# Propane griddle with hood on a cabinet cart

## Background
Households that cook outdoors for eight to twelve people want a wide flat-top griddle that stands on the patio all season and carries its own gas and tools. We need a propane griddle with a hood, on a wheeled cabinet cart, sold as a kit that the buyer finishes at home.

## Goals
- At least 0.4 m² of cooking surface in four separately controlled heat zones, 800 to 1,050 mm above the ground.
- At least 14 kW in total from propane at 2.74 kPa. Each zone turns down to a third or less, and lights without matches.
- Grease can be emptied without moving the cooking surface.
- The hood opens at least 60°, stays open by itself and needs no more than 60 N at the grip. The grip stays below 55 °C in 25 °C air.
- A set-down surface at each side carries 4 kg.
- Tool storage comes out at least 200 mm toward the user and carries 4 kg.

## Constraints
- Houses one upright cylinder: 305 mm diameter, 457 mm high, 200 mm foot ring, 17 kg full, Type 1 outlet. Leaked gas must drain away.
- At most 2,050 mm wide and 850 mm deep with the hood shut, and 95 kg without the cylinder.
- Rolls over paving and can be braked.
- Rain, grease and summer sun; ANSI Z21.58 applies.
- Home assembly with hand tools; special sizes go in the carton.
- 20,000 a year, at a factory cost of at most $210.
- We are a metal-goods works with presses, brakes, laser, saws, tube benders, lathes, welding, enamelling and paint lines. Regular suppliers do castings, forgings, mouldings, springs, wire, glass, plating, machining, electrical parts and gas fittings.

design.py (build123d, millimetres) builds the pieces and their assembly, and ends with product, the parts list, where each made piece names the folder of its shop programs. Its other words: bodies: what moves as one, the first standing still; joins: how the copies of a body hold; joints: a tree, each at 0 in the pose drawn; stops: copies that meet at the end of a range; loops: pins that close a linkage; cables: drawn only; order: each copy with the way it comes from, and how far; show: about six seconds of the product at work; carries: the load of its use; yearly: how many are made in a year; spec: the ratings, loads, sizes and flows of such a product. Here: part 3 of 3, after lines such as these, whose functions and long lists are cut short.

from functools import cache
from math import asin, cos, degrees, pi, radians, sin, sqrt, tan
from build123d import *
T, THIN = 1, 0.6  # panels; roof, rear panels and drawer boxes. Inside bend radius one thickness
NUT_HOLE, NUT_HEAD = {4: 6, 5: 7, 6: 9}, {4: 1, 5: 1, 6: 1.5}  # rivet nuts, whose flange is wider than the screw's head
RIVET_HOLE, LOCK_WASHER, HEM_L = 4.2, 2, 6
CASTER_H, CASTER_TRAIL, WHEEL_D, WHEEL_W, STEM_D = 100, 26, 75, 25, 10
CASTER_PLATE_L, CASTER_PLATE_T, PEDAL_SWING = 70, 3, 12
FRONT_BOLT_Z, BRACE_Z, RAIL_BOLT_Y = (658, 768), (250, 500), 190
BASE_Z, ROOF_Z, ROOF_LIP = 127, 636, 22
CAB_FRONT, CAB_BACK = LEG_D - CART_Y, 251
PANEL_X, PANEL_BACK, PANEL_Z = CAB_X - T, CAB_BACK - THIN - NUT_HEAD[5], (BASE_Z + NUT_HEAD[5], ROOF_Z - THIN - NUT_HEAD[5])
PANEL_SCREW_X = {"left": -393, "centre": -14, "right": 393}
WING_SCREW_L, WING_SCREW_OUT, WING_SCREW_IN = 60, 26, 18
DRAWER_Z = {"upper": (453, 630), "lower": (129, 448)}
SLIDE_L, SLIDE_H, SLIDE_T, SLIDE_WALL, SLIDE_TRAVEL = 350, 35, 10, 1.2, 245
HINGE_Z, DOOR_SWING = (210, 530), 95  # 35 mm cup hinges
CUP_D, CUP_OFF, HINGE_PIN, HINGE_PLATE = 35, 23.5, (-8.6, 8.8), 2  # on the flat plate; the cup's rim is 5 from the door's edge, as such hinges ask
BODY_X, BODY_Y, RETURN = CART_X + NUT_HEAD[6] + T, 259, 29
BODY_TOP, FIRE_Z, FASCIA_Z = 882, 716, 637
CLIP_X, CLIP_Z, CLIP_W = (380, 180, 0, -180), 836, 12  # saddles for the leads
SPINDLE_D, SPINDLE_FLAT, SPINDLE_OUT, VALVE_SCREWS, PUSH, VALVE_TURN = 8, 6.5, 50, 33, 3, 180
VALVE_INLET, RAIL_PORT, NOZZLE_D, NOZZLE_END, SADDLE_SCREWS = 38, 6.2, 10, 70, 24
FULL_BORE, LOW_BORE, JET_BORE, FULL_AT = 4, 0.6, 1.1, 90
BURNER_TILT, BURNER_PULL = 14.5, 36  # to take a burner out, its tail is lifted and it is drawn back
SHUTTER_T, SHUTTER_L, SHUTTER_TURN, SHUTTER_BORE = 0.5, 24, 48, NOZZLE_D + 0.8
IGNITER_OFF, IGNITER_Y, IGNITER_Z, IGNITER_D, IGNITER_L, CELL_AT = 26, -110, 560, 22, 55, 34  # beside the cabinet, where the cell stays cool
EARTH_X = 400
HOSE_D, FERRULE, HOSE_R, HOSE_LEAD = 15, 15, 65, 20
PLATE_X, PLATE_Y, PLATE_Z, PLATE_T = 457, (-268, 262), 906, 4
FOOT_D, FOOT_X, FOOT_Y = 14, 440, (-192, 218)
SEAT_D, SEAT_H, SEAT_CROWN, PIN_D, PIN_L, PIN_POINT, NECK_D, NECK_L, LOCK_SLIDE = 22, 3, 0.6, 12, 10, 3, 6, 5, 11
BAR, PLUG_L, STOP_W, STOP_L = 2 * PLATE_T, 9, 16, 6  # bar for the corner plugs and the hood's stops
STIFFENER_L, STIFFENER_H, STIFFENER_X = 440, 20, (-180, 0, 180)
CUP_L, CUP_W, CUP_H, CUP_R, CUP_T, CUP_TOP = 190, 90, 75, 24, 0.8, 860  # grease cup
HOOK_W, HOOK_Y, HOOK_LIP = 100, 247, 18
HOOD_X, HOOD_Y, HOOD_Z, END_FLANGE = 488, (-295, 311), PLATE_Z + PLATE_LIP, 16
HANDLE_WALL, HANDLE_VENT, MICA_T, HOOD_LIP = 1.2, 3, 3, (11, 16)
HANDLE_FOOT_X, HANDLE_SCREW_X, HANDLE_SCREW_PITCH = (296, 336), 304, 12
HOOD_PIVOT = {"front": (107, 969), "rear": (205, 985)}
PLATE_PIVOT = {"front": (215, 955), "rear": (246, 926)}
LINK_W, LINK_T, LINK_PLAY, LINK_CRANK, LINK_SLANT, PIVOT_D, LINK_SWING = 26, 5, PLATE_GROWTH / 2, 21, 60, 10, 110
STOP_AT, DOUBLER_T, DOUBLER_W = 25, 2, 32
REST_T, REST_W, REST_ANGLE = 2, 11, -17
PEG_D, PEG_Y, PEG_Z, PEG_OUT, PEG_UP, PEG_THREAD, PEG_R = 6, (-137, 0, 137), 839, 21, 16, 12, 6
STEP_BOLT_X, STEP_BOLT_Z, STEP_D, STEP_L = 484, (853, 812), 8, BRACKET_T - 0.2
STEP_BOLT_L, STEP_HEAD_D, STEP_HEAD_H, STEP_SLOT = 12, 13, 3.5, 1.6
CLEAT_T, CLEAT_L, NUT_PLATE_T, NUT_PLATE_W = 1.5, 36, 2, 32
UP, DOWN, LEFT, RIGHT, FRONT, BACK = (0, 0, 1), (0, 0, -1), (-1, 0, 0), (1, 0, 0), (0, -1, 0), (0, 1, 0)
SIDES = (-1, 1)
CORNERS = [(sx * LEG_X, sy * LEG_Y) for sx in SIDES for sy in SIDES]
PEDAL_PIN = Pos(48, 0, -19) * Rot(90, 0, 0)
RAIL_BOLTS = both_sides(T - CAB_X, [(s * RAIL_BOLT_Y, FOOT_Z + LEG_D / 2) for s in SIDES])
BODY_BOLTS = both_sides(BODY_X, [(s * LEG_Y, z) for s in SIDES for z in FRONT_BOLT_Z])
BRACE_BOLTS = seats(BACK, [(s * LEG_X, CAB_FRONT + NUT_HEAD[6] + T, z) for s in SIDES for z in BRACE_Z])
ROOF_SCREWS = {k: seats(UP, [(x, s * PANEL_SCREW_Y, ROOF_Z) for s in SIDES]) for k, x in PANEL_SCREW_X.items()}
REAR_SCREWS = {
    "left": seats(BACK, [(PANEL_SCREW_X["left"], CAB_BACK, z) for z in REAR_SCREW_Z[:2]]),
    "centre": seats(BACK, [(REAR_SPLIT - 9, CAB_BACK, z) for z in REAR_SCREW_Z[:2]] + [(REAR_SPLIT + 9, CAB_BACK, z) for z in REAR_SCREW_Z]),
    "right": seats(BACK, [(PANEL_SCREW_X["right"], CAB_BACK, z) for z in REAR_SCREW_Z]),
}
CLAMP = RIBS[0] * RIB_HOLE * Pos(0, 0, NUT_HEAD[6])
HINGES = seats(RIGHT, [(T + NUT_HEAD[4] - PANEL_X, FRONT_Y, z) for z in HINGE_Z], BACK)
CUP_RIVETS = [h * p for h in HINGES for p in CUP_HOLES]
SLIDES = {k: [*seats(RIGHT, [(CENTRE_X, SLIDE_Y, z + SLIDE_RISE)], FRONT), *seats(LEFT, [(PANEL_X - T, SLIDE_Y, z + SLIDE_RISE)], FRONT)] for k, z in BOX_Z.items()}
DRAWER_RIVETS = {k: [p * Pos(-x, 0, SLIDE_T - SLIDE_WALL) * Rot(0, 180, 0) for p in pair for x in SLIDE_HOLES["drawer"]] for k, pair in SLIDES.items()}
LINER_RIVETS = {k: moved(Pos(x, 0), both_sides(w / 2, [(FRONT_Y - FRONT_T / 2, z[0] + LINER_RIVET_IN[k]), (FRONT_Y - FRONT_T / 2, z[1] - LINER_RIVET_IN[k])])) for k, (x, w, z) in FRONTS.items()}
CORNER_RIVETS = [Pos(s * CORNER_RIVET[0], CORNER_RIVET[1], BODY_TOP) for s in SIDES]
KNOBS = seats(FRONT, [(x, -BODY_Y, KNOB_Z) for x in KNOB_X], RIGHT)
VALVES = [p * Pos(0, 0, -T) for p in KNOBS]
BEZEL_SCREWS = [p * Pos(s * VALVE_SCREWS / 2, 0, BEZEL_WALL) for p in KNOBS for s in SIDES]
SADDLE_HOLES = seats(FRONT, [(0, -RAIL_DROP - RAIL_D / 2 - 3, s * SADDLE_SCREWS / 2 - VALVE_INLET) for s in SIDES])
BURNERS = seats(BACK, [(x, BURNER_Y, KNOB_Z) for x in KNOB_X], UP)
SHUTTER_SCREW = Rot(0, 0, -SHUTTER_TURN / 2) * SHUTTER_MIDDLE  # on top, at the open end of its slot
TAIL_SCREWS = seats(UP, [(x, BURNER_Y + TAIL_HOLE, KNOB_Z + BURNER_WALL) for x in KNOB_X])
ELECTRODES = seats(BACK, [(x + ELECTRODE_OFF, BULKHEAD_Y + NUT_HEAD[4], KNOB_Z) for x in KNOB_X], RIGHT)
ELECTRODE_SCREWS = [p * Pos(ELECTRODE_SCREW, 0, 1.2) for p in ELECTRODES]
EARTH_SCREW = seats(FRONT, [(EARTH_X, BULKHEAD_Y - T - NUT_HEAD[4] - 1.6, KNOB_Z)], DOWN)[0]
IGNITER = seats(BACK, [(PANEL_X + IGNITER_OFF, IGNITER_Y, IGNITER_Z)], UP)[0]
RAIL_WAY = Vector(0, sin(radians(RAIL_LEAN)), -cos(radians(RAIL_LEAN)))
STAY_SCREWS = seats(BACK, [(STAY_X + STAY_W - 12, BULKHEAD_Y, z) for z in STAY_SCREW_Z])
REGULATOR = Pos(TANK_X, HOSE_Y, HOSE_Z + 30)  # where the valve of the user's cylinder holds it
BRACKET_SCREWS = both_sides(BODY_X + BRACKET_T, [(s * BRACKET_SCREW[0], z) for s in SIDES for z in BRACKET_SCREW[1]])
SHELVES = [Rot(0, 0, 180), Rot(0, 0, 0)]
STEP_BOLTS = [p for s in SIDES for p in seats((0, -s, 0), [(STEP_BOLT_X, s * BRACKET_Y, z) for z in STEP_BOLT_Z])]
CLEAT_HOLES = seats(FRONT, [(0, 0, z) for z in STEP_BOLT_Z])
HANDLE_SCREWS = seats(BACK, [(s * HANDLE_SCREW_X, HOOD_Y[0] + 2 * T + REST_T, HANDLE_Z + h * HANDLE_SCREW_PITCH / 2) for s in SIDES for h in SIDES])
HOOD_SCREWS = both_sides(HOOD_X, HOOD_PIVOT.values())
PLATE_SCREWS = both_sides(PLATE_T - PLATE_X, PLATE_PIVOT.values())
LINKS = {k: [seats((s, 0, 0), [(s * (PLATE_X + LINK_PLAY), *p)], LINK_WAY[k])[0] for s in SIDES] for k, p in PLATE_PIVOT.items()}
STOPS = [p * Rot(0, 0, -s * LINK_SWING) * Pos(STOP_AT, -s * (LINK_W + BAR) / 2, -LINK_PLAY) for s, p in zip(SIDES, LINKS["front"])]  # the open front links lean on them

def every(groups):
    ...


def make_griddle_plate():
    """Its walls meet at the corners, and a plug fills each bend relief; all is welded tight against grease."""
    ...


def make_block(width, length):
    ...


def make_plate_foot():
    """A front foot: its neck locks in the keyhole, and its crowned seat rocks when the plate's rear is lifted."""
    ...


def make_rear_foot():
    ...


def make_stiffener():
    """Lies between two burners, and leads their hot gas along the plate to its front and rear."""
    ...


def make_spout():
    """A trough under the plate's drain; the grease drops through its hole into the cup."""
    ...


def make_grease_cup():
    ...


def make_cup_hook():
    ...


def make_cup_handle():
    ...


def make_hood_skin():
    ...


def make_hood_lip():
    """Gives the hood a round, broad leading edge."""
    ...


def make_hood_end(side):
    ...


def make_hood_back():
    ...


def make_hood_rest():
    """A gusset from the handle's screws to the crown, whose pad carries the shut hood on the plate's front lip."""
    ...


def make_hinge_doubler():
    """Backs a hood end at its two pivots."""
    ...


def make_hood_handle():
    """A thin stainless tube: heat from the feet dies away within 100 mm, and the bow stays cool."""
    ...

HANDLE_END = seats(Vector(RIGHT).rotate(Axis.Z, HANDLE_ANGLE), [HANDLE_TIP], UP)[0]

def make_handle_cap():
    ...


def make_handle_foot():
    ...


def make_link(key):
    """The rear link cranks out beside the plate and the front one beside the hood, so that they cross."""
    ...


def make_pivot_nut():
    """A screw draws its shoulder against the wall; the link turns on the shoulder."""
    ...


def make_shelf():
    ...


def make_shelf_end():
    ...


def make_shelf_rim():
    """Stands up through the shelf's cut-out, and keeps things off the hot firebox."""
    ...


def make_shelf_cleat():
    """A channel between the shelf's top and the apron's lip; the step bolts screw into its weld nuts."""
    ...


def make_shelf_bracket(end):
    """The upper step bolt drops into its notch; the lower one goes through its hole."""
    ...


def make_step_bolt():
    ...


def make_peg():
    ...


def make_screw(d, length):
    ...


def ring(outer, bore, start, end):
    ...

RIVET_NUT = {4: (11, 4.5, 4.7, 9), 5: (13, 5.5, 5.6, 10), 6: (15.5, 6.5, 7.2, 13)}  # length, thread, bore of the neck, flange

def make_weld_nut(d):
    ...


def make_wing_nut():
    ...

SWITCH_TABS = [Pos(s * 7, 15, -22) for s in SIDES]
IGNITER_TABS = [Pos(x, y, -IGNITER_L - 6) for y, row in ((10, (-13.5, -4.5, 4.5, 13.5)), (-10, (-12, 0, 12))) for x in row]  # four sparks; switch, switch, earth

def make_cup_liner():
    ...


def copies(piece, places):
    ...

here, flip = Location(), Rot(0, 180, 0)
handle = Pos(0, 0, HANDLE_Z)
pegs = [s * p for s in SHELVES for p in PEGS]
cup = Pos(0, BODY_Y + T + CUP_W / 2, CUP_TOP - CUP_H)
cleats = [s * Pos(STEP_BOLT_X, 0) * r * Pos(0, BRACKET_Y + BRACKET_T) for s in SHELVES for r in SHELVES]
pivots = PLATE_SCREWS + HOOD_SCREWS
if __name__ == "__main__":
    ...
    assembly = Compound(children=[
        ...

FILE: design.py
        here * make_griddle_plate(),  # Griddle plate

        *copies(make_block(BAR, PLUG_L), [Pos(s * (PLATE_X - BAR / 2), y - e * BAR / 2, PLATE_Z) for s in SIDES for e, y in zip(SIDES, PLATE_Y)]),  # Corner plug
        *copies(make_block(STOP_W, STOP_L), STOPS),  # Hood stop
        *copies(make_plate_foot(), [Pos(s * FOOT_X, FOOT_Y[0], BODY_TOP) for s in SIDES]),  # Plate foot
        *copies(make_rear_foot(), [Pos(s * FOOT_X, FOOT_Y[1], BODY_TOP) for s in SIDES]),  # Rear foot
        *copies(make_stiffener(), [Pos(x, 0, PLATE_Z) for x in STIFFENER_X]),  # Stiffener
        here * make_spout(),  # Spout
        cup * make_grease_cup(),  # Grease cup
        here * make_cup_hook(),  # Cup hook
        cup * Pos(0, CUP_W / 2, CUP_H / 2 + 3) * make_cup_handle(),  # Cup handle
        cup * Pos(0, 0, CUP_T) * make_cup_liner(),  # Cup liner
        here * make_hood_skin(),  # Hood skin
        here * make_hood_lip(),  # Hood lip
        here * make_hood_end(-1),  # Left hood end
        here * make_hood_end(1),  # Right hood end
        *copies(make_hinge_doubler(), [Pos(s * (HOOD_X - T - DOUBLER_T / 2), 0) for s in SIDES]),  # Hinge doubler
        here * make_hood_back(),  # Hood back
        *copies(make_hood_rest(), [Pos(s * HANDLE_SCREW_X, 0) for s in SIDES]),  # Hood rest
        handle * make_hood_handle(),  # Hood handle
        *copies(make_handle_cap(), [handle * flip * HANDLE_END, handle * HANDLE_END]),  # Handle cap
        *copies(make_handle_foot(), [handle * flip, handle]),  # Handle foot
        *copies(ring(11, 5.3, -MICA_T, 0), [p * Pos(0, 0, z) for z in (-REST_T - T, MICA_T) for p in HANDLE_SCREWS]),  # Handle insulator
        *copies(make_screw(5, 20), [p * Pos(0, 0, MICA_T) for p in HANDLE_SCREWS]),  # Handle screw
        *copies(make_link("front"), LINKS["front"]),  # Front link
        *copies(make_link("rear"), LINKS["rear"]),  # Rear link
        *copies(make_pivot_nut(), [p * Pos(0, 0, -PLATE_T) for p in PLATE_SCREWS] + [p * Pos(0, 0, -T - DOUBLER_T) for p in HOOD_SCREWS]),  # Pivot nut
        *copies(ring(10.8, 6.5, 0, LOCK_WASHER), pivots),  # Pivot washer
        *copies(make_screw(6, 12), [p * Pos(0, 0, LOCK_WASHER) for p in pivots]),  # Pivot screw
        *copies(make_shelf(), SHELVES),  # Shelf
        *copies(make_shelf_end(), SHELVES),  # Shelf end
        *copies(make_shelf_rim(), SHELVES),  # Shelf rim
        *copies(make_shelf_cleat(), cleats),  # Shelf cleat
        *copies(make_weld_nut(6), [c * p * Pos(0, 0, -CLEAT_T) * flip for c in cleats for p in CLEAT_HOLES]),  # Cleat nut
        *copies(make_shelf_bracket(1), SHELVES),  # Shelf bracket A
        *copies(make_shelf_bracket(-1), SHELVES),  # Shelf bracket B
        *copies(make_screw(6, 14), BRACKET_SCREWS),  # Bracket screw
        *copies(make_step_bolt(), [s * p for s in SHELVES for p in STEP_BOLTS]),  # Step bolt
        *copies(make_peg(), pegs),  # Peg
        *copies(ring(18, 6.4, 0, 1.6), pegs),  # Peg collar
        *copies(ring(18, 6.4, 0, 1.6), [p * Pos(0, 0, -T) * flip for p in pegs]),  # Peg washer
        *copies(make_wing_nut(), [p * Pos(0, 0, -T - 1.6) * flip for p in pegs]),  # Wing nut
    ])


# ---------------------------------------------------------------- the product


def named(name, *numbers):
    return [f"{name}-{n}" for n in numbers or [1]]


def run(name, first, last):
    return named(name, *range(first, last + 1))


def one(*names, n=1):
    return [f"{name}-{n}" for name in names]


def put(pieces, way=None, travel=60):
    return {"put": pieces, "from": list(way), "travel": travel} if way else {"put": pieces}


def driven(name, places, first=1, travel=25):
    """Steps that bring fasteners in along their own axes."""
    ways = {}
    for n, p in enumerate(places, first):
        ways.setdefault(tuple(round(v, 3) for v in Plane(p).z_dir), []).append(f"{name}-{n}")
    return [put(pieces, way, travel) for way, pieces in ways.items()]


def group(name, steps, way=None, travel=60):
    return [{"group": name, "steps": steps}, put(["@" + name], way, travel)]


def made(material, finish, *names):
    return {name: {"folder": name.lower().replace(" ", "_"), "material": material, "finish": finish} for name in names}


def bought(what, *names):
    return {name: {"bought": what} for name in names}


def unit(what, material, finish, grams, *threads):
    return {"bought": what, "material": material, "finish": finish, "grams": grams, "threads": list(threads)}


def thread(male, d, pitch, start, end, place=Location()):
    return {"male": male, "d": d, "pitch": pitch, "from": (place * Pos(0, 0, start)).position, "to": (place * Pos(0, 0, end)).position}


def hinge(name, on, moves, at, axis, **more):
    return {"name": name, "type": "hinge", "on": on, "moves": moves, "at": at, "axis": axis, **more}


def lead(start, via, end, d, finish):
    return {"d": d, "finish": finish, "through": [["frame", *point] for point in (start, *via, end)]}


def harness(n, to_x):
    """The way of the igniter's nth lead: up behind the right front leg, then along the saddles."""
    row, column = divmod(n, 3)
    rise = [((PANEL_X + IGNITER_OFF + 3.5 * row, CAB_FRONT + 22 + 3.5 * column, z), UP) for z in (ROOF_Z, FIRE_Z)]
    return rise + [((x, 5 - BODY_Y + 3.5 * column, CLIP_Z + 4 + 3.5 * row), LEFT) for x in CLIP_X if x > to_x]


def rivet_nut(d, steel="steel"):
    length, tapped, *_ = RIVET_NUT[d]
    metal = ("zinc steel", ZINC) if steel == "steel" else (STAINLESS, "stainless steel")
    end = NUT_HEAD[d] - length
    return unit(f"blind rivet nut M{d}, flat head, sheet 0.5-3, {steel}", *metal, {4: 1.4, 5: 2, 6: 4.3}[d], thread(False, d, {4: 0.7, 5: 0.8, 6: 1}[d], end + tapped, end))


def stainless(what, *names):
    return {name: {"bought": what, "material": STAINLESS, "finish": "stainless steel"} for name in names}


POWDER, HEAT_PAINT = "#4b4e53 paint", "#3b3d41 paint"  # polyester powder, a 250 C grade next to the plate; silicone paint for 600 C
ZINC, STAINLESS = "zinc steel", "stainless steel 304"
CASTER = "swivel castor 75 x 25, M10 x 25 stem with locking patch, top-lock brake, 75 kg"
SLIDE = "ball slide 35 x 350 with 25 N hold-in detent, opens 245, 20 kg"
HINGE = "concealed cup hinge 35 mm with flat mounting plate, inset, self-closing, 95 deg"
VALVE = "barbecue gas tap for a 16 mm rail, with ignition switch, spindle 8, 5 kW"
SUPPLY = "propane regulator 2.74 kPa, 23 kW, Type 1 coupling, with hose and 3/8 flare nut"
ELECTRODE = "bracket spark electrode, ceramic 6 x 45, M4 screw"
MODULE = "battery spark igniter 1.5 V, four outlets"
FOUR = (1, 2, 3, 4)

pieces = {
    **made("mild steel S235", POWDER, "Front leg", "Rear leg", "Foot rail", "Leg cap", "Caster plate", "Base rib", "Shelf bracket A", "Shelf bracket B"),
    **made("steel DC01", POWDER, "Base", "Left panel", "Centre panel", "Right panel", "Roof", "Left rear panel", "Right rear panel", "Door", "Door liner"),
    **made("steel DC01", POWDER, *[f"{drawer} drawer {part}" for drawer in ("Upper", "Lower") for part in ("front", "liner", "box")]),
    **made("steel DC01", POWDER, "Control panel", "Ledge", "Lead clip", "Igniter bracket", "Shelf", "Shelf end", "Shelf rim", "Shelf cleat"),
    **made("steel DC01", HEAT_PAINT, "Left firebox side", "Right firebox side", "Firebox pan", "Firebox back", "Grease cup", "Cup hook", "Cup handle"),
    **made("steel DC01", HEAT_PAINT, "Hood skin", "Hood lip", "Left hood end", "Right hood end", "Hood back", "Hood rest", "Hinge doubler"),
    **made("mild steel S235", ZINC, "Front link", "Rear link"),  # zinc flake, which bears 300 C
    **made("mild steel S235", "blackened steel", "Griddle plate", "Corner plug", "Hood stop", "Stiffener", "Spout"),
    **made("mild steel S235", HEAT_PAINT, "Gas rail", "Rail bracket", "Nut plate"),
    **made("cold-heading steel C10C", "blackened steel", "Plate foot", "Rear foot"),
    **made("cold-heading steel C10C", ZINC, "Pivot nut", "Step bolt", "Peg"),
    **made(STAINLESS, "stainless steel", "Burner", "Venturi", "Air shutter", "Hood handle", "Handle cap", "Handle foot"),
    **made("aluminium A380", "#c4c7cb paint", "Pull"),
    **made("aluminium 5052-H32", "aluminium", "Badge"),
    **made("zinc", "chrome", "Bezel"),
    **made("bakelite", "black plastic", "Knob"),
    # the cart's screws come with a thread-locking patch, which their names can't say
    **bought("ISO7045 M6x16", "Leg bolt"),
    **bought("ISO7045 M6x14", "Bracket screw"),
    **bought("ISO7045 M5x14", "Base screw", "Roof screw", "Rear screw", "Drawer screw"),
    **bought("ISO7045 M5x10", "Pull screw"),
    **bought("ISO7045 M4x20", "Clamp screw"),
    **bought("ISO7045 M4x14", "Hinge arm screw"),
    **bought("ISO7045 M4x8", "Bezel screw"),
    **stainless("ISO7045 M6x12", "Pivot screw", "Rail screw"),
    **stainless("ISO7045 M5x16", "Burner screw"),
    **stainless("ISO7045 M5x20", "Handle screw"),
    **stainless("ISO7045 M4x14", "Earth screw"),
    **stainless("ISO7045 M4x12", "Electrode screw"),
    **stainless("TAPPING 3.5x6.5", "Shutter screw"),
    **stainless("RIVET 4x2", "Corner rivet"),
    **bought("DIN315 M6", "Wing nut"),
    **bought("CELL AA", "Cell"),
    **dict.fromkeys(("Leg nut", "Clamp nut"), rivet_nut(6)),
    **dict.fromkeys(("Base nut", "Roof nut", "Rear nut", "Drawer nut"), rivet_nut(5)),
    **dict.fromkeys(("Electrode nut", "Earth nut"), rivet_nut(4, "stainless")),
    **dict.fromkeys(("Slide rivet", "Drawer rivet", "Hinge rivet", "Liner rivet", "Box rivet"), {**unit("blind rivet 4 x 6, dome, stainless steel, grip 1 to 2.5", STAINLESS, "stainless steel", 1.1), "set": True}),
    **dict.fromkeys(("Cleat nut", "Bracket nut", "Rail nut"), unit("hexagon weld nut M6, DIN 929, plain steel", "mild steel", "steel", 3, thread(False, 6, 1, 0, 5))),
    "Hinge nut": rivet_nut(4),
    "Burner nut": rivet_nut(5, "stainless"),
    "Weld nut": unit("hexagon weld nut M10, DIN 929, plain steel", "mild steel", "steel", 9, thread(False, STEM_D, 1.5, 0, 8)),
    "Peg collar": unit("large washer ISO7093 M6, 18 x 1.6, plain steel", "mild steel", ZINC, 2.8),  # plated with its peg
    "Peg washer": unit("large or penny washer ISO7093 M6, 18 x 1.6, zinc steel", "mild steel", ZINC, 2.8),
    "Pivot washer": unit("wedge-lock washer pair M6, 10.8 x 2, stainless, to 500 C", "stainless steel 316", "stainless steel", 0.8),
    "Handle insulator": unit("mica washer 11 x 5.3 x 3", "mica", "grey", 0.5),
    "Hose grommet": {**unit("rubber grommet for an 85 mm hole, 85 x 81, 1 mm panel", "rubber EPDM", "black rubber", 5), "flexible": True},
    "Earth lug": unit("bare ring terminal 2.5 mm2, M4", "copper, tinned", "tin", 1.2),
    "Cylinder clamp screw": unit("wing screw M6 x 60, DIN 316, zinc steel", "zinc steel", ZINC, 22, thread(True, 6, 1, 0, -WING_SCREW_L)),
    "Caster head": unit(CASTER, "zinc steel", ZINC, 65, thread(True, STEM_D, 1.5, 0, 25)),
    "Caster fork": unit(CASTER, "zinc steel", ZINC, 130),
    "Caster pedal": unit(CASTER, "zinc steel", ZINC, 30),
    "Caster wheel": unit(CASTER, "rubber", "black rubber", 100),
    "Hinge arm": unit(HINGE, "mild steel", "nickel-plated steel", 48),
    "Hinge cup": unit(HINGE, "mild steel", "nickel-plated steel", 19),
    "Cabinet rail": unit(SLIDE, "zinc steel", ZINC, 150),
    "Drawer rail": unit(SLIDE, "zinc steel", ZINC, 113),
    "Valve body": unit(VALVE, "aluminium", "aluminium", 70, thread(False, 6, 0.75, -NOZZLE_END, 6 - NOZZLE_END),
                       *[thread(False, 4, 0.7, 0, -5, Pos(s * VALVE_SCREWS / 2, 0)) for s in SIDES], *[thread(False, 4, 0.7, -13, -24, p) for p in SADDLE_HOLES]),
    "Valve plug": unit(VALVE, "brass", "brass", 30),
    "Valve spindle": unit(VALVE, "brass", "brass", 20),
    "Valve switch": unit(VALVE, "pbt", "black plastic", 2.5),
    "Knob insert": unit("mould-in knob insert with spring clip for an 8 mm D spindle", "spring steel", "blackened steel", 3),
    "Valve seal": unit("saddle seal for a 16 mm gas rail, FKM", "rubber FKM", "black rubber", 0.2),
    "Valve clamp": unit("saddle clamp for a 16 mm gas rail", "zinc steel", ZINC, 16),
    "Jet": unit(f"gas jet M6x0.75, {JET_BORE} mm", "brass", "brass", 1.6, thread(True, 6, 0.75, -4.5, 0)),
    "Rail plug": unit("brazing plug for 16 mm tube", "brass", "brass", 11),
    "Inlet fitting": unit("brazing adapter, 16 mm tube to 3/8 inch flare", "brass", "brass", 38, thread(True, 15.88, 1.411, 5, 16)),
    "Hose nut": unit(SUPPLY, "brass", "brass", 50, thread(False, 15.88, 1.411, 7, 16)),
    "Gas hose": {**unit(SUPPLY, "rubber NBR", "black rubber", 75), "tube": HOSE_D},
    "Regulator": unit(SUPPLY, "zinc", "aluminium", 330),
    "Electrode": unit(ELECTRODE, "alumina ceramic", "white glazed ceramic", 4.8),
    "Electrode bracket": unit(ELECTRODE, STAINLESS, "stainless steel", 2.6),
    "Electrode needle": unit(ELECTRODE, "heat-resisting steel", "stainless steel", 2.1),
    "Igniter": unit(MODULE, "pbt", "black plastic", 70, thread(True, IGNITER_D, 1.5, 0, 16)),
    "Contact spring": {**unit(MODULE, "spring steel", "nickel-plated steel", 0.4), "flexible": True},
    "Igniter nut": unit("thin panel nut M22x1.5, hexagon 27, 3 thick, brass", "brass", "nickel", 7, thread(False, IGNITER_D, 1.5, 0, 3)),
    "Battery cap": unit("battery cap M22x1.5 for a spark igniter", "pbt", "black plastic", 5, thread(False, IGNITER_D, 1.5, 8, 16)),
    "Cup liner": unit("aluminium foil grease cup liner", "aluminium", "aluminium", 6),
}
pieces["Step bolt"]["threads"] = [thread(True, 6, 1, -STEP_L - 1, -STEP_BOLT_L)]
pieces["Peg"]["threads"] = [thread(True, 6, 1, -PEG_THREAD, 0)]

bodies = {
    "frame": one("Base"),
    "hood": one("Hood skin", "Hood lip", "Left hood end", "Right hood end", "Hood back", "Hood handle") + run("Handle screw", 1, 4) + run("Handle insulator", 1, 8)
    + [c for name in ("Pivot nut", "Pivot washer", "Pivot screw") for c in run(name, 5, 8)] + [c for name in ("Hood rest", "Handle foot", "Handle cap", "Hinge doubler") for c in run(name, 1, 2)],
    "front links": run("Front link", 1, 2),
    "rear links": run("Rear link", 1, 2),
    "door": one("Door", "Door liner") + run("Hinge cup", 1, 2) + run("Hinge rivet", 1, 4) + run("Liner rivet", 9, 12) + named("Pull", 3) + run("Pull screw", 5, 6),
    "clamp screw": one("Cylinder clamp screw"),
}
joints = [
    # the hood is lifted and lowered by hand; its weight keeps it on its rests or, past centre, on its stops
    hinge("hood", "frame", "front links", (0, *PLATE_PIVOT["front"]), LEFT, range=[0, LINK_SWING], holds_by="hand"),
    hinge("hood pivot", "front links", "hood", (0, *HOOD_PIVOT["front"]), LEFT),
    hinge("rear link pivot", "frame", "rear links", (0, *PLATE_PIVOT["rear"]), LEFT),
    hinge("door", "frame", "door", (HINGES[0] * Pos(HINGE_PIN[0], 0, HINGE_PIN[1])).position, DOWN, range=[0, DOOR_SWING], holds_by=one("Hinge arm", "Hinge cup")),
    # the foot ring of the user's cylinder ends its travel
    {"name": "cylinder clamp", "type": "screw", "on": "frame", "moves": "clamp screw", "at": CLAMP.position, "axis": BACK, "pitch": 1, "range": [-30 * 360, WING_SCREW_IN * 360], "comes_out": True},
]
FEET = [c for n in (1, 2) for c in one("Plate foot", "Rear foot", n=n)]
welds = [  # spot welds where sheets lap, projection welds at the nuts, arc welds elsewhere
    ("Right panel-1", "Igniter bracket-1"), ("Grease cup-1", "Cup hook-1"), ("Grease cup-1", "Cup handle-1"),
    *[("Base-1", c) for c in run("Base rib", 1, 2)],
    *[("Control panel-1", c) for c in one("Ledge") + run("Lead clip", 1, 4)],
    *[("Firebox pan-1", c) for c in one("Left firebox side", "Right firebox side", "Firebox back")],
    *[("Griddle plate-1", c) for c in run("Corner plug", 1, 4) + run("Hood stop", 1, 2) + FEET + run("Stiffener", 1, 3) + one("Spout")],
    *[("Hood skin-1", c) for c in one("Hood lip", "Left hood end", "Right hood end", "Hood back") + run("Hood rest", 1, 2)],
    *[("Hood handle-1", c) for c in run("Handle foot", 1, 2) + run("Handle cap", 1, 2)],
    *[("Rail bracket-1", c) for c in one("Gas rail") + run("Rail nut", 1, 2)],
    *[one("Caster plate", "Weld nut", n=n) for n in FOUR],
    *[one("Peg", "Peg collar", n=n) for n in range(1, 7)],
    *[(f"{plate}-{n}", c) for plate, nut in (("Shelf cleat", "Cleat nut"), ("Nut plate", "Bracket nut")) for n in FOUR for c in named(nut, 2 * n - 1, 2 * n)],
]
PANELS = {k: f"{k.title()} panel-1" for k in PANEL_SCREW_X}

SET_IN = {  # the piece that each rivet nut is set in, after coating
    "Leg nut": named("Foot rail", 1, 1, 2, 2) + named("Front leg", 1, 1, 2, 2) + [leg for n in (1, 2) for leg in one("Front leg", "Rear leg", n=n) for _ in FRONT_BOLT_Z],
    "Clamp nut": one("Base rib"),
    "Base nut": 6 * one("Base"),
    "Roof nut": [PANELS[k] for k, places in ROOF_SCREWS.items() for _ in places],
    "Rear nut": [PANELS[k] for k, places in REAR_SCREWS.items() for _ in places],
    "Hinge nut": 4 * one("Left panel"),
    "Drawer nut": 4 * one("Upper drawer liner") + 4 * one("Lower drawer liner"),
    "Burner nut": 4 * one("Firebox pan"),
    "Electrode nut": 4 * one("Firebox pan"),
    "Earth nut": one("Firebox pan"),
}
joins = [
    *[[f"{nut}-{n}", sheet, "crimp"] for nut, sheets in SET_IN.items() for n, sheet in enumerate(sheets, 1)],
    *[["Gas hose-1", c, "crimp"] for c in one("Hose nut", "Regulator")],
    *[[*one(*pair, n=n), "crimp"] for pair in (("Electrode", "Electrode bracket"), ("Venturi", "Burner")) for n in FOUR],
    *[["Gas rail-1", c, "solder"] for c in one("Rail plug", "Inlet fitting")],  # silver brazed by torch, not soft soldered
    *[[*one("Knob insert", other, n=n), how] for other, how in (("Knob", "overmould"), ("Valve spindle", "clamp")) for n in FOUR],
    *[[foot, f"{'Left' if n < 2 else 'Right'} firebox side-1", "rests"] for n, foot in enumerate(FEET)],  # the front pair is also hooked in keyholes
    [*one("Badge", "Control panel"), "glue"], [*one("Hose grommet", "Left panel"), "snap"],
    [*one("Cup hook", "Firebox back"), "rests"], [*one("Cup liner", "Grease cup"), "rests"],
]
leg_frames, drawers, shelves, burners, firebox_sides, hood_ends, links = [], [], [], [], [], [], []
for n, (side, hand) in enumerate(zip(SIDES, ("Left", "Right")), 1):
    out, inward, pair = (side, 0, 0), (-side, 0, 0), (2 * n - 1, 2 * n)
    wall, end = one(f"{hand} firebox side", f"{hand} hood end")
    welds += [(leg, c) for k, leg in zip(pair, one("Front leg", "Rear leg", n=n)) for c in one("Foot rail", n=n) + one("Caster plate", "Leg cap", n=k)]
    welds += [(f"Shelf-{n}", c) for c in one("Shelf end", "Shelf rim", n=n) + named("Shelf cleat", *pair)]
    welds += [(wall, c) for c in named("Nut plate", *pair)] + [(end, f"Hinge doubler-{n}")]
    leg_frames += group(f"leg frame {n}", [
        put(one("Foot rail", n=n)), put(one("Front leg", n=n), FRONT), put(one("Rear leg", n=n), BACK), put(named("Leg cap", *pair), UP),
        *[step for k in pair for step in group(f"caster plate {k}", [put(one("Caster plate", n=k)), put(one("Weld nut", n=k), UP)], DOWN)],
        put(named("Leg nut", *pair), inward, 20), put(named("Leg nut", *[k + 4 for k in pair]), BACK, 20), put(run("Leg nut", 4 * n + 5, 4 * n + 8), out, 20),
    ], out, 120)
    firebox_sides += group(f"firebox side {n}", [
        put([wall]), *[step for k in pair for step in group(f"nut plate {k}", [put(one("Nut plate", n=k)), put(named("Bracket nut", 2 * k - 1, 2 * k), inward, 20)], inward)],
    ], out)
    hood_ends += group(f"hood end {n}", [put([end]), put(one("Hinge doubler", n=n), inward)], out)
    for k, link in zip(pair, ("Front link", "Rear link")):
        links += group(f"{link.lower()} {n}", [put(one(link, n=n)), put(one("Pivot nut", n=k), out, 15), put(one("Pivot nut", n=k + 4), inward, 15)], out)
    near, far = (BACK, FRONT)[::side]
    shelves += group(f"shelf {n}", [
        put(one("Shelf", n=n)), put(one("Shelf end", n=n), DOWN, 120),
        *[step for k, way in zip(pair, (near, far)) for step in group(f"cleat {k}", [put(one("Shelf cleat", n=k)), put(named("Cleat nut", 2 * k - 1, 2 * k), -Vector(way), 20)], inward)],
        put(one("Shelf rim", n=n), DOWN, 120),
        *[step for k in range(3 * n - 2, 3 * n + 1) for step in group(f"peg {k}", [put(one("Peg", n=k)), put(one("Peg collar", n=k), inward, 25)], out)],
        put(run("Peg washer", 3 * n - 2, 3 * n), inward, 25), put(run("Wing nut", 3 * n - 2, 3 * n), inward, 25),
        put(named("Step bolt", 4 * n - 3), near, 25), put(named("Step bolt", 4 * n - 1), far, 25),
    ], UP, 120) + [put(named("Step bolt", 4 * n - 2), near, 25), put(named("Step bolt", 4 * n), far, 25)]
for n, key in enumerate(DRAWER_Z, 1):
    name, (front, liner, box) = key + " drawer", one(*[f"{key.title()} drawer {part}" for part in ("front", "liner", "box")])
    rails, bolts = [run(part, 2 * n - 1, 2 * n) for part in ("Drawer rail", "Pull screw")]
    screws, their_nuts, laps, rivets = [run(part, 4 * n - 3, 4 * n) for part in ("Drawer screw", "Drawer nut", "Box rivet", "Liner rivet")]
    bodies[name] = [front, liner, box, f"Pull-{n}", *rails, *bolts, *screws, *their_nuts, *laps, *rivets, *run("Drawer rivet", 6 * n - 5, 6 * n)]
    joints.append({"name": name, "type": "slide", "on": "frame", "moves": name, "at": SLIDES[key][0].position, "axis": FRONT, "range": [0, SLIDE_TRAVEL],
                   "holds_by": one("Cabinet rail", "Drawer rail", n=2 * n)})
    drawers += group(name, [
        put([front]), put([liner], BACK), *driven("Liner rivet", LINER_RIVETS[key], 4 * n - 3), put(their_nuts, BACK, 25), put([f"Pull-{n}"], FRONT), put(bolts, BACK, 40),
        *group(key + " box", [put([box]), put(laps, FRONT, 25), put(rails[:1], LEFT), put(rails[1:], RIGHT), *driven("Drawer rivet", DRAWER_RIVETS[key], 6 * n - 5)], BACK), put(screws, BACK, 25),
    ], FRONT, 450)
for n, (knob, burner, (x, y)) in enumerate(zip(KNOBS, BURNERS, CORNERS), 1):
    bodies |= {f"plug {n}": one("Valve plug", n=n), f"knob {n}": one("Valve spindle", "Knob", "Knob insert", n=n), f"shutter {n}": one("Air shutter", n=n)}
    bodies |= {f"{part} {n}": one(f"Caster {part}", n=n) for part in ("fork", "pedal", "wheel")}
    joints += [
        hinge(f"valve {n}", "frame", f"plug {n}", knob.position, FRONT, range=[0, VALVE_TURN], holds_by=one("Valve body", "Valve plug", n=n)),
        {"name": f"push {n}", "type": "slide", "on": f"plug {n}", "moves": f"knob {n}", "at": knob.position, "axis": BACK, "range": [0, PUSH]},
        hinge(f"shutter {n}", "frame", f"shutter {n}", burner.position, FRONT, range=[0, SHUTTER_TURN], holds_by=one("Shutter screw", "Air shutter", n=n)),
        hinge(f"swivel {n}", "frame", f"fork {n}", (x, y, CASTER_H), UP),
        hinge(f"brake {n}", f"fork {n}", f"pedal {n}", (Pos(x, y, CASTER_H) * PEDAL_PIN).position, BACK, range=[0, PEDAL_SWING], holds_by=one("Caster fork", "Caster pedal", n=n)),
        hinge(f"wheel {n}", f"fork {n}", f"wheel {n}", (x + CASTER_TRAIL, y, WHEEL_D / 2), BACK),
    ]
    burners += [
        {"group": f"burner {n}", "steps": [put(one("Burner", n=n)), put(one("Venturi", n=n), FRONT), put(one("Air shutter", n=n), FRONT), *driven("Shutter screw", [burner * SHUTTER_SCREW], n)]},
        {"put": [f"@burner {n}"], "turn": {"at": (burner * Pos(0, 0, -1 - SHUTTER_T / 2)).position, "axis": RIGHT, "angle": BURNER_TILT}, "path": [(0, BURNER_PULL, 0), (0, 0, 150)]},
    ]


def panel_nuts(key):
    return [put([f"{nut}-{n}" for n, sheet in enumerate(SET_IN[nut], 1) if sheet == PANELS[key]], way, 25) for nut, way in (("Roof nut", UP), ("Rear nut", BACK))]


def panel_rails(rails, way):
    return [put(named("Cabinet rail", *rails), way), put(named("Slide rivet", *[3 * k - i for k in rails for i in (2, 1, 0)]), way, 25)]


cabinet = [
    *group("base", [
        put(one("Base")), put(run("Base rib", 1, 2), DOWN), put(run("Base nut", 1, 6), UP, 25), put(one("Clamp nut"), FRONT, 25), put(one("Cylinder clamp screw"), FRONT, 38),
    ]),
    *group("left panel", [put(one("Left panel")), *panel_nuts("left"), put(run("Hinge nut", 1, 4), RIGHT, 25), put(one("Hose grommet"), LEFT, 25)], UP),
    *group("centre panel", [put(one("Centre panel")), *panel_nuts("centre"), *panel_rails((1, 3), RIGHT)], UP),
    *group("right panel", [put(one("Right panel")), put(one("Igniter bracket"), RIGHT), *panel_nuts("right"), *panel_rails((2, 4), LEFT)], UP),
    *[{"put": named("Base screw", n, n + 1), "path": [(0, 0, 25), (x, 0, 0), (0, 0, 520)]} for n, x in ((1, 120), (3, -60), (5, -60))],
    put(one("Roof"), UP), *driven("Roof screw", every(ROOF_SCREWS)),
    *leg_frames, *driven("Leg bolt", RAIL_BOLTS + BRACE_BOLTS),
    *[put(one("Caster head", "Caster fork", "Caster pedal", "Caster wheel", n=n), DOWN) for n in FOUR],
    put(one("Igniter", "Contact spring"), FRONT, 30), put(one("Igniter nut"), BACK, 25),
]
gas_train = [
    put(one("Gas rail")), *group("rail bracket", [put(one("Rail bracket")), put(run("Rail nut", 1, 2), FRONT, 15)], LEFT),
    put(one("Rail plug"), RIGHT), put(one("Inlet fitting"), RAIL_WAY), put(run("Valve seal", 1, 4), UP),
    *[put(one("Valve body", "Valve plug", "Valve spindle", "Valve switch", n=n), UP) for n in FOUR],
    put(run("Valve clamp", 1, 4), DOWN), put(run("Clamp screw", 1, 8), DOWN, 30), put(run("Jet", 1, 4), BACK, 20),
]
fascia = [
    put(one("Control panel")), put(one("Ledge"), UP), put(run("Lead clip", 1, 4), BACK), put(one("Badge"), FRONT), *group("gas train", gas_train, BACK, 120),
    put(run("Bezel", 1, 4), FRONT, 80), *driven("Bezel screw", BEZEL_SCREWS, travel=60),
]
firebox = [
    put(one("Firebox pan")), *firebox_sides, put(one("Firebox back"), BACK), *driven("Corner rivet", CORNER_RIVETS),
    *driven("Burner nut", TAIL_SCREWS), *driven("Electrode nut", ELECTRODE_SCREWS), *[put(one(part), FRONT, 25) for part in ("Earth nut", "Earth lug", "Earth screw")],
    *[put(one("Electrode", "Electrode bracket", "Electrode needle", n=n), BACK) for n in FOUR], *driven("Electrode screw", ELECTRODE_SCREWS),
    *group("fascia", fascia, FRONT, 120), *driven("Rail screw", STAY_SCREWS),
    put(one("Shelf bracket A", "Shelf bracket B"), LEFT), put(one("Shelf bracket A", "Shelf bracket B", n=2), RIGHT), *driven("Bracket screw", BRACKET_SCREWS),
    *burners, *driven("Burner screw", TAIL_SCREWS),
]
door = [
    put(one("Door")), put(one("Door liner"), BACK), *driven("Liner rivet", LINER_RIVETS["door"], 9), put(named("Pull", 3), FRONT), put(run("Pull screw", 5, 6), BACK, 40),
    *[put(one("Hinge arm", "Hinge cup", n=n), BACK) for n in (1, 2)], *driven("Hinge rivet", CUP_RIVETS),
]
hood = [
    put(one("Hood skin")), put(run("Hood rest", 1, 2), DOWN, 120), put(one("Hood lip"), DOWN), put(one("Hood back"), FRONT), *hood_ends, put(run("Handle insulator", 1, 4), FRONT),
    *group("handle", [put(one("Hood handle")), put(one("Handle cap"), LEFT), put(one("Handle cap", n=2), RIGHT), put(run("Handle foot", 1, 2), BACK)], FRONT),
    *driven("Handle insulator", HANDLE_SCREWS, 5), *driven("Handle screw", HANDLE_SCREWS),
]
top = [
    put(one("Griddle plate")), put(run("Corner plug", 1, 4), DOWN), put(FEET + run("Stiffener", 1, 3), DOWN), put(one("Spout"), DOWN), *driven("Hood stop", STOPS),
    *links, *driven("Pivot washer", PLATE_SCREWS), *driven("Pivot screw", PLATE_SCREWS),
    *group("hood", hood, UP, 250), *driven("Pivot washer", HOOD_SCREWS, 5), *driven("Pivot screw", HOOD_SCREWS, 5),
]
order = [
    *cabinet, *group("firebox", firebox, UP, 250), *driven("Leg bolt", BODY_BOLTS, 9),
    *group("door", door, FRONT, 120), {"put": run("Hinge arm screw", 1, 4), "path": [(60, 0, 0), (0, 520, 0)]},
    # nut, hose and regulator come as one crimped set, and the regulator is led in through the grommet
    put(one("Hose nut"), RAIL_WAY, 25), put(one("Regulator"), BACK, 450), {"put": one("Gas hose"), "in_place": "threaded"},
    put(one("Left rear panel", "Right rear panel"), BACK), *driven("Rear screw", every(REAR_SCREWS)), *drawers, *shelves,
    {"group": "plate and hood", "steps": top},
    {"put": ["@plate and hood"], "turn": {"at": (0, FOOT_Y[0] - FOOT_D / 2, BODY_TOP), "axis": RIGHT, "angle": 1.7}, "path": [(0, -LOCK_SLIDE, 0), (0, 0, 120)]},
    *[step for n in FOUR for step in group(f"knob {n}", [put(one("Knob insert", n=n)), put(one("Knob", n=n), FRONT)], FRONT)],
    put(one("Cell"), BACK, 70), put(one("Battery cap"), BACK, 25),
    {"group": "grease cup", "steps": [put(one("Grease cup")), put(one("Cup hook"), FRONT), put(one("Cup handle"), BACK), put(one("Cup liner"), UP, 120)]},
    {"put": ["@grease cup"], "path": [(0, 0, HOOK_LIP + 1), (0, 120, 0)]},
]

# The four valve switches lie in parallel between two of the igniter's tabs. Its third is earthed to the firebox pan,
# and the sparks return to it through the burners' tail screws, whose nuts sit in bare holes. The leads are silicone.
tabs = [((IGNITER * p).position, FRONT) for p in IGNITER_TABS]
cables = [lead(tabs[n], harness(n, e.position.X), ((e * Pos(0, 0, -29)).position, BACK), 3, "white") for n, e in enumerate(ELECTRODES)]
for n, pole in enumerate(SWITCH_TABS, 4):
    stations = [(v * pole).position for v in VALVES[::-1]]
    cables += [lead(tabs[n], harness(n, stations[0].X), (stations[0], FRONT), 1.6, "red")]
    cables += [lead((a, BACK), [((a + b) / 2 + Vector(0, 8, 3 * n), LEFT)], (b, FRONT), 1.6, "red") for a, b in zip(stations, stations[1:])]
cables.append(lead(tabs[6], harness(6, EARTH_X), ((EARTH_SCREW * Pos(14, 0, 0.5)).position, UP), 2.5, "green"))

product = {
    "name": "Propane griddle with hood and cabinet cart",
    "yearly": 20000,
    "pieces": pieces,
    "bodies": bodies,
    "joins": [[a, b, "weld"] for a, b in welds] + joins,
    "joints": joints,
    "loops": [{"between": ["rear links", "hood"], "at": (0, *HOOD_PIVOT["rear"]), "axis": LEFT}],
    "stops": [
        {"joint": "hood", "at": 0, "between": one("Hood rest", "Griddle plate")},
        {"joint": "hood", "at": LINK_SWING, "between": one("Front link", "Hood stop")},
        {"joint": "door", "at": 0, "between": one("Door liner", "Centre panel")},
    ],
    "cables": cables,
    "order": order,
    "carries": [{"on": one("Shelf", n=n), "newtons": 45} for n in (1, 2)] + [{"on": one("Griddle plate"), "newtons": 150}],
    "spec": {  # four 1.1 mm jets (discharge coefficient 0.82) burn 16 kW of propane at 2.74 kPa, and 4.5 kW on low
        "size": [1840, 770, 1120],
        "volts": 1.5,
        "hot": {**{c: 450 for c in run("Burner", 1, 4)}, "Griddle plate-1": 300},
        "work": [{"drive": "valve 1", "by": "hand", "out": "valve 1", "travel": VALVE_TURN}, {"drive": "lower drawer", "by": "hand", "out": "lower drawer", "travel": SLIDE_TRAVEL}],
        "loads": [{"on": "Lower drawer box-1", "newtons": 50, "way": DOWN}, {"in": "Gas rail-1", "bar": 0.15}, {"on": "Inlet fitting-1", "newtons": 100, "way": RAIL_WAY}]
        + [{"on": c, "newtons": 85, "way": DOWN} for c in run("Base rib", 1, 2)],  # a full cylinder weighs 17 kg
        "flows": [
            {"of": "propane", "bar": 0.0274, "in": (REGULATOR * Pos(0, 63)).position, "out": (v * Pos(0, 0, 2 - NOZZLE_END)).position, "open": {f"valve {n}": turn}, "shut": {f"valve {n}": 0}, "bore": bore}
            for n, (v, (turn, bore)) in enumerate(zip(VALVES, [(FULL_AT, 1), (FULL_AT, 1), (143, 0.5), (VALVE_TURN, 0.5)]), 1)
        ],
    },
    "show": [
        {"move": {"brake 1": PEDAL_SWING, "brake 3": PEDAL_SWING}, "seconds": 0.3},
        {"move": {"hood": LINK_SWING}, "seconds": 1.7},
        {"move": {f"push {n}": PUSH for n in FOUR}, "seconds": 0.3},
        {"move": {f"valve {n}": FULL_AT for n in FOUR}, "seconds": 1},
        {"move": {**{f"push {n}": 0 for n in FOUR}, "door": DOOR_SWING}, "seconds": 1.3},
        {"move": {"upper drawer": SLIDE_TRAVEL * 0.6, "lower drawer": SLIDE_TRAVEL}, "seconds": 1.5},
    ],
}
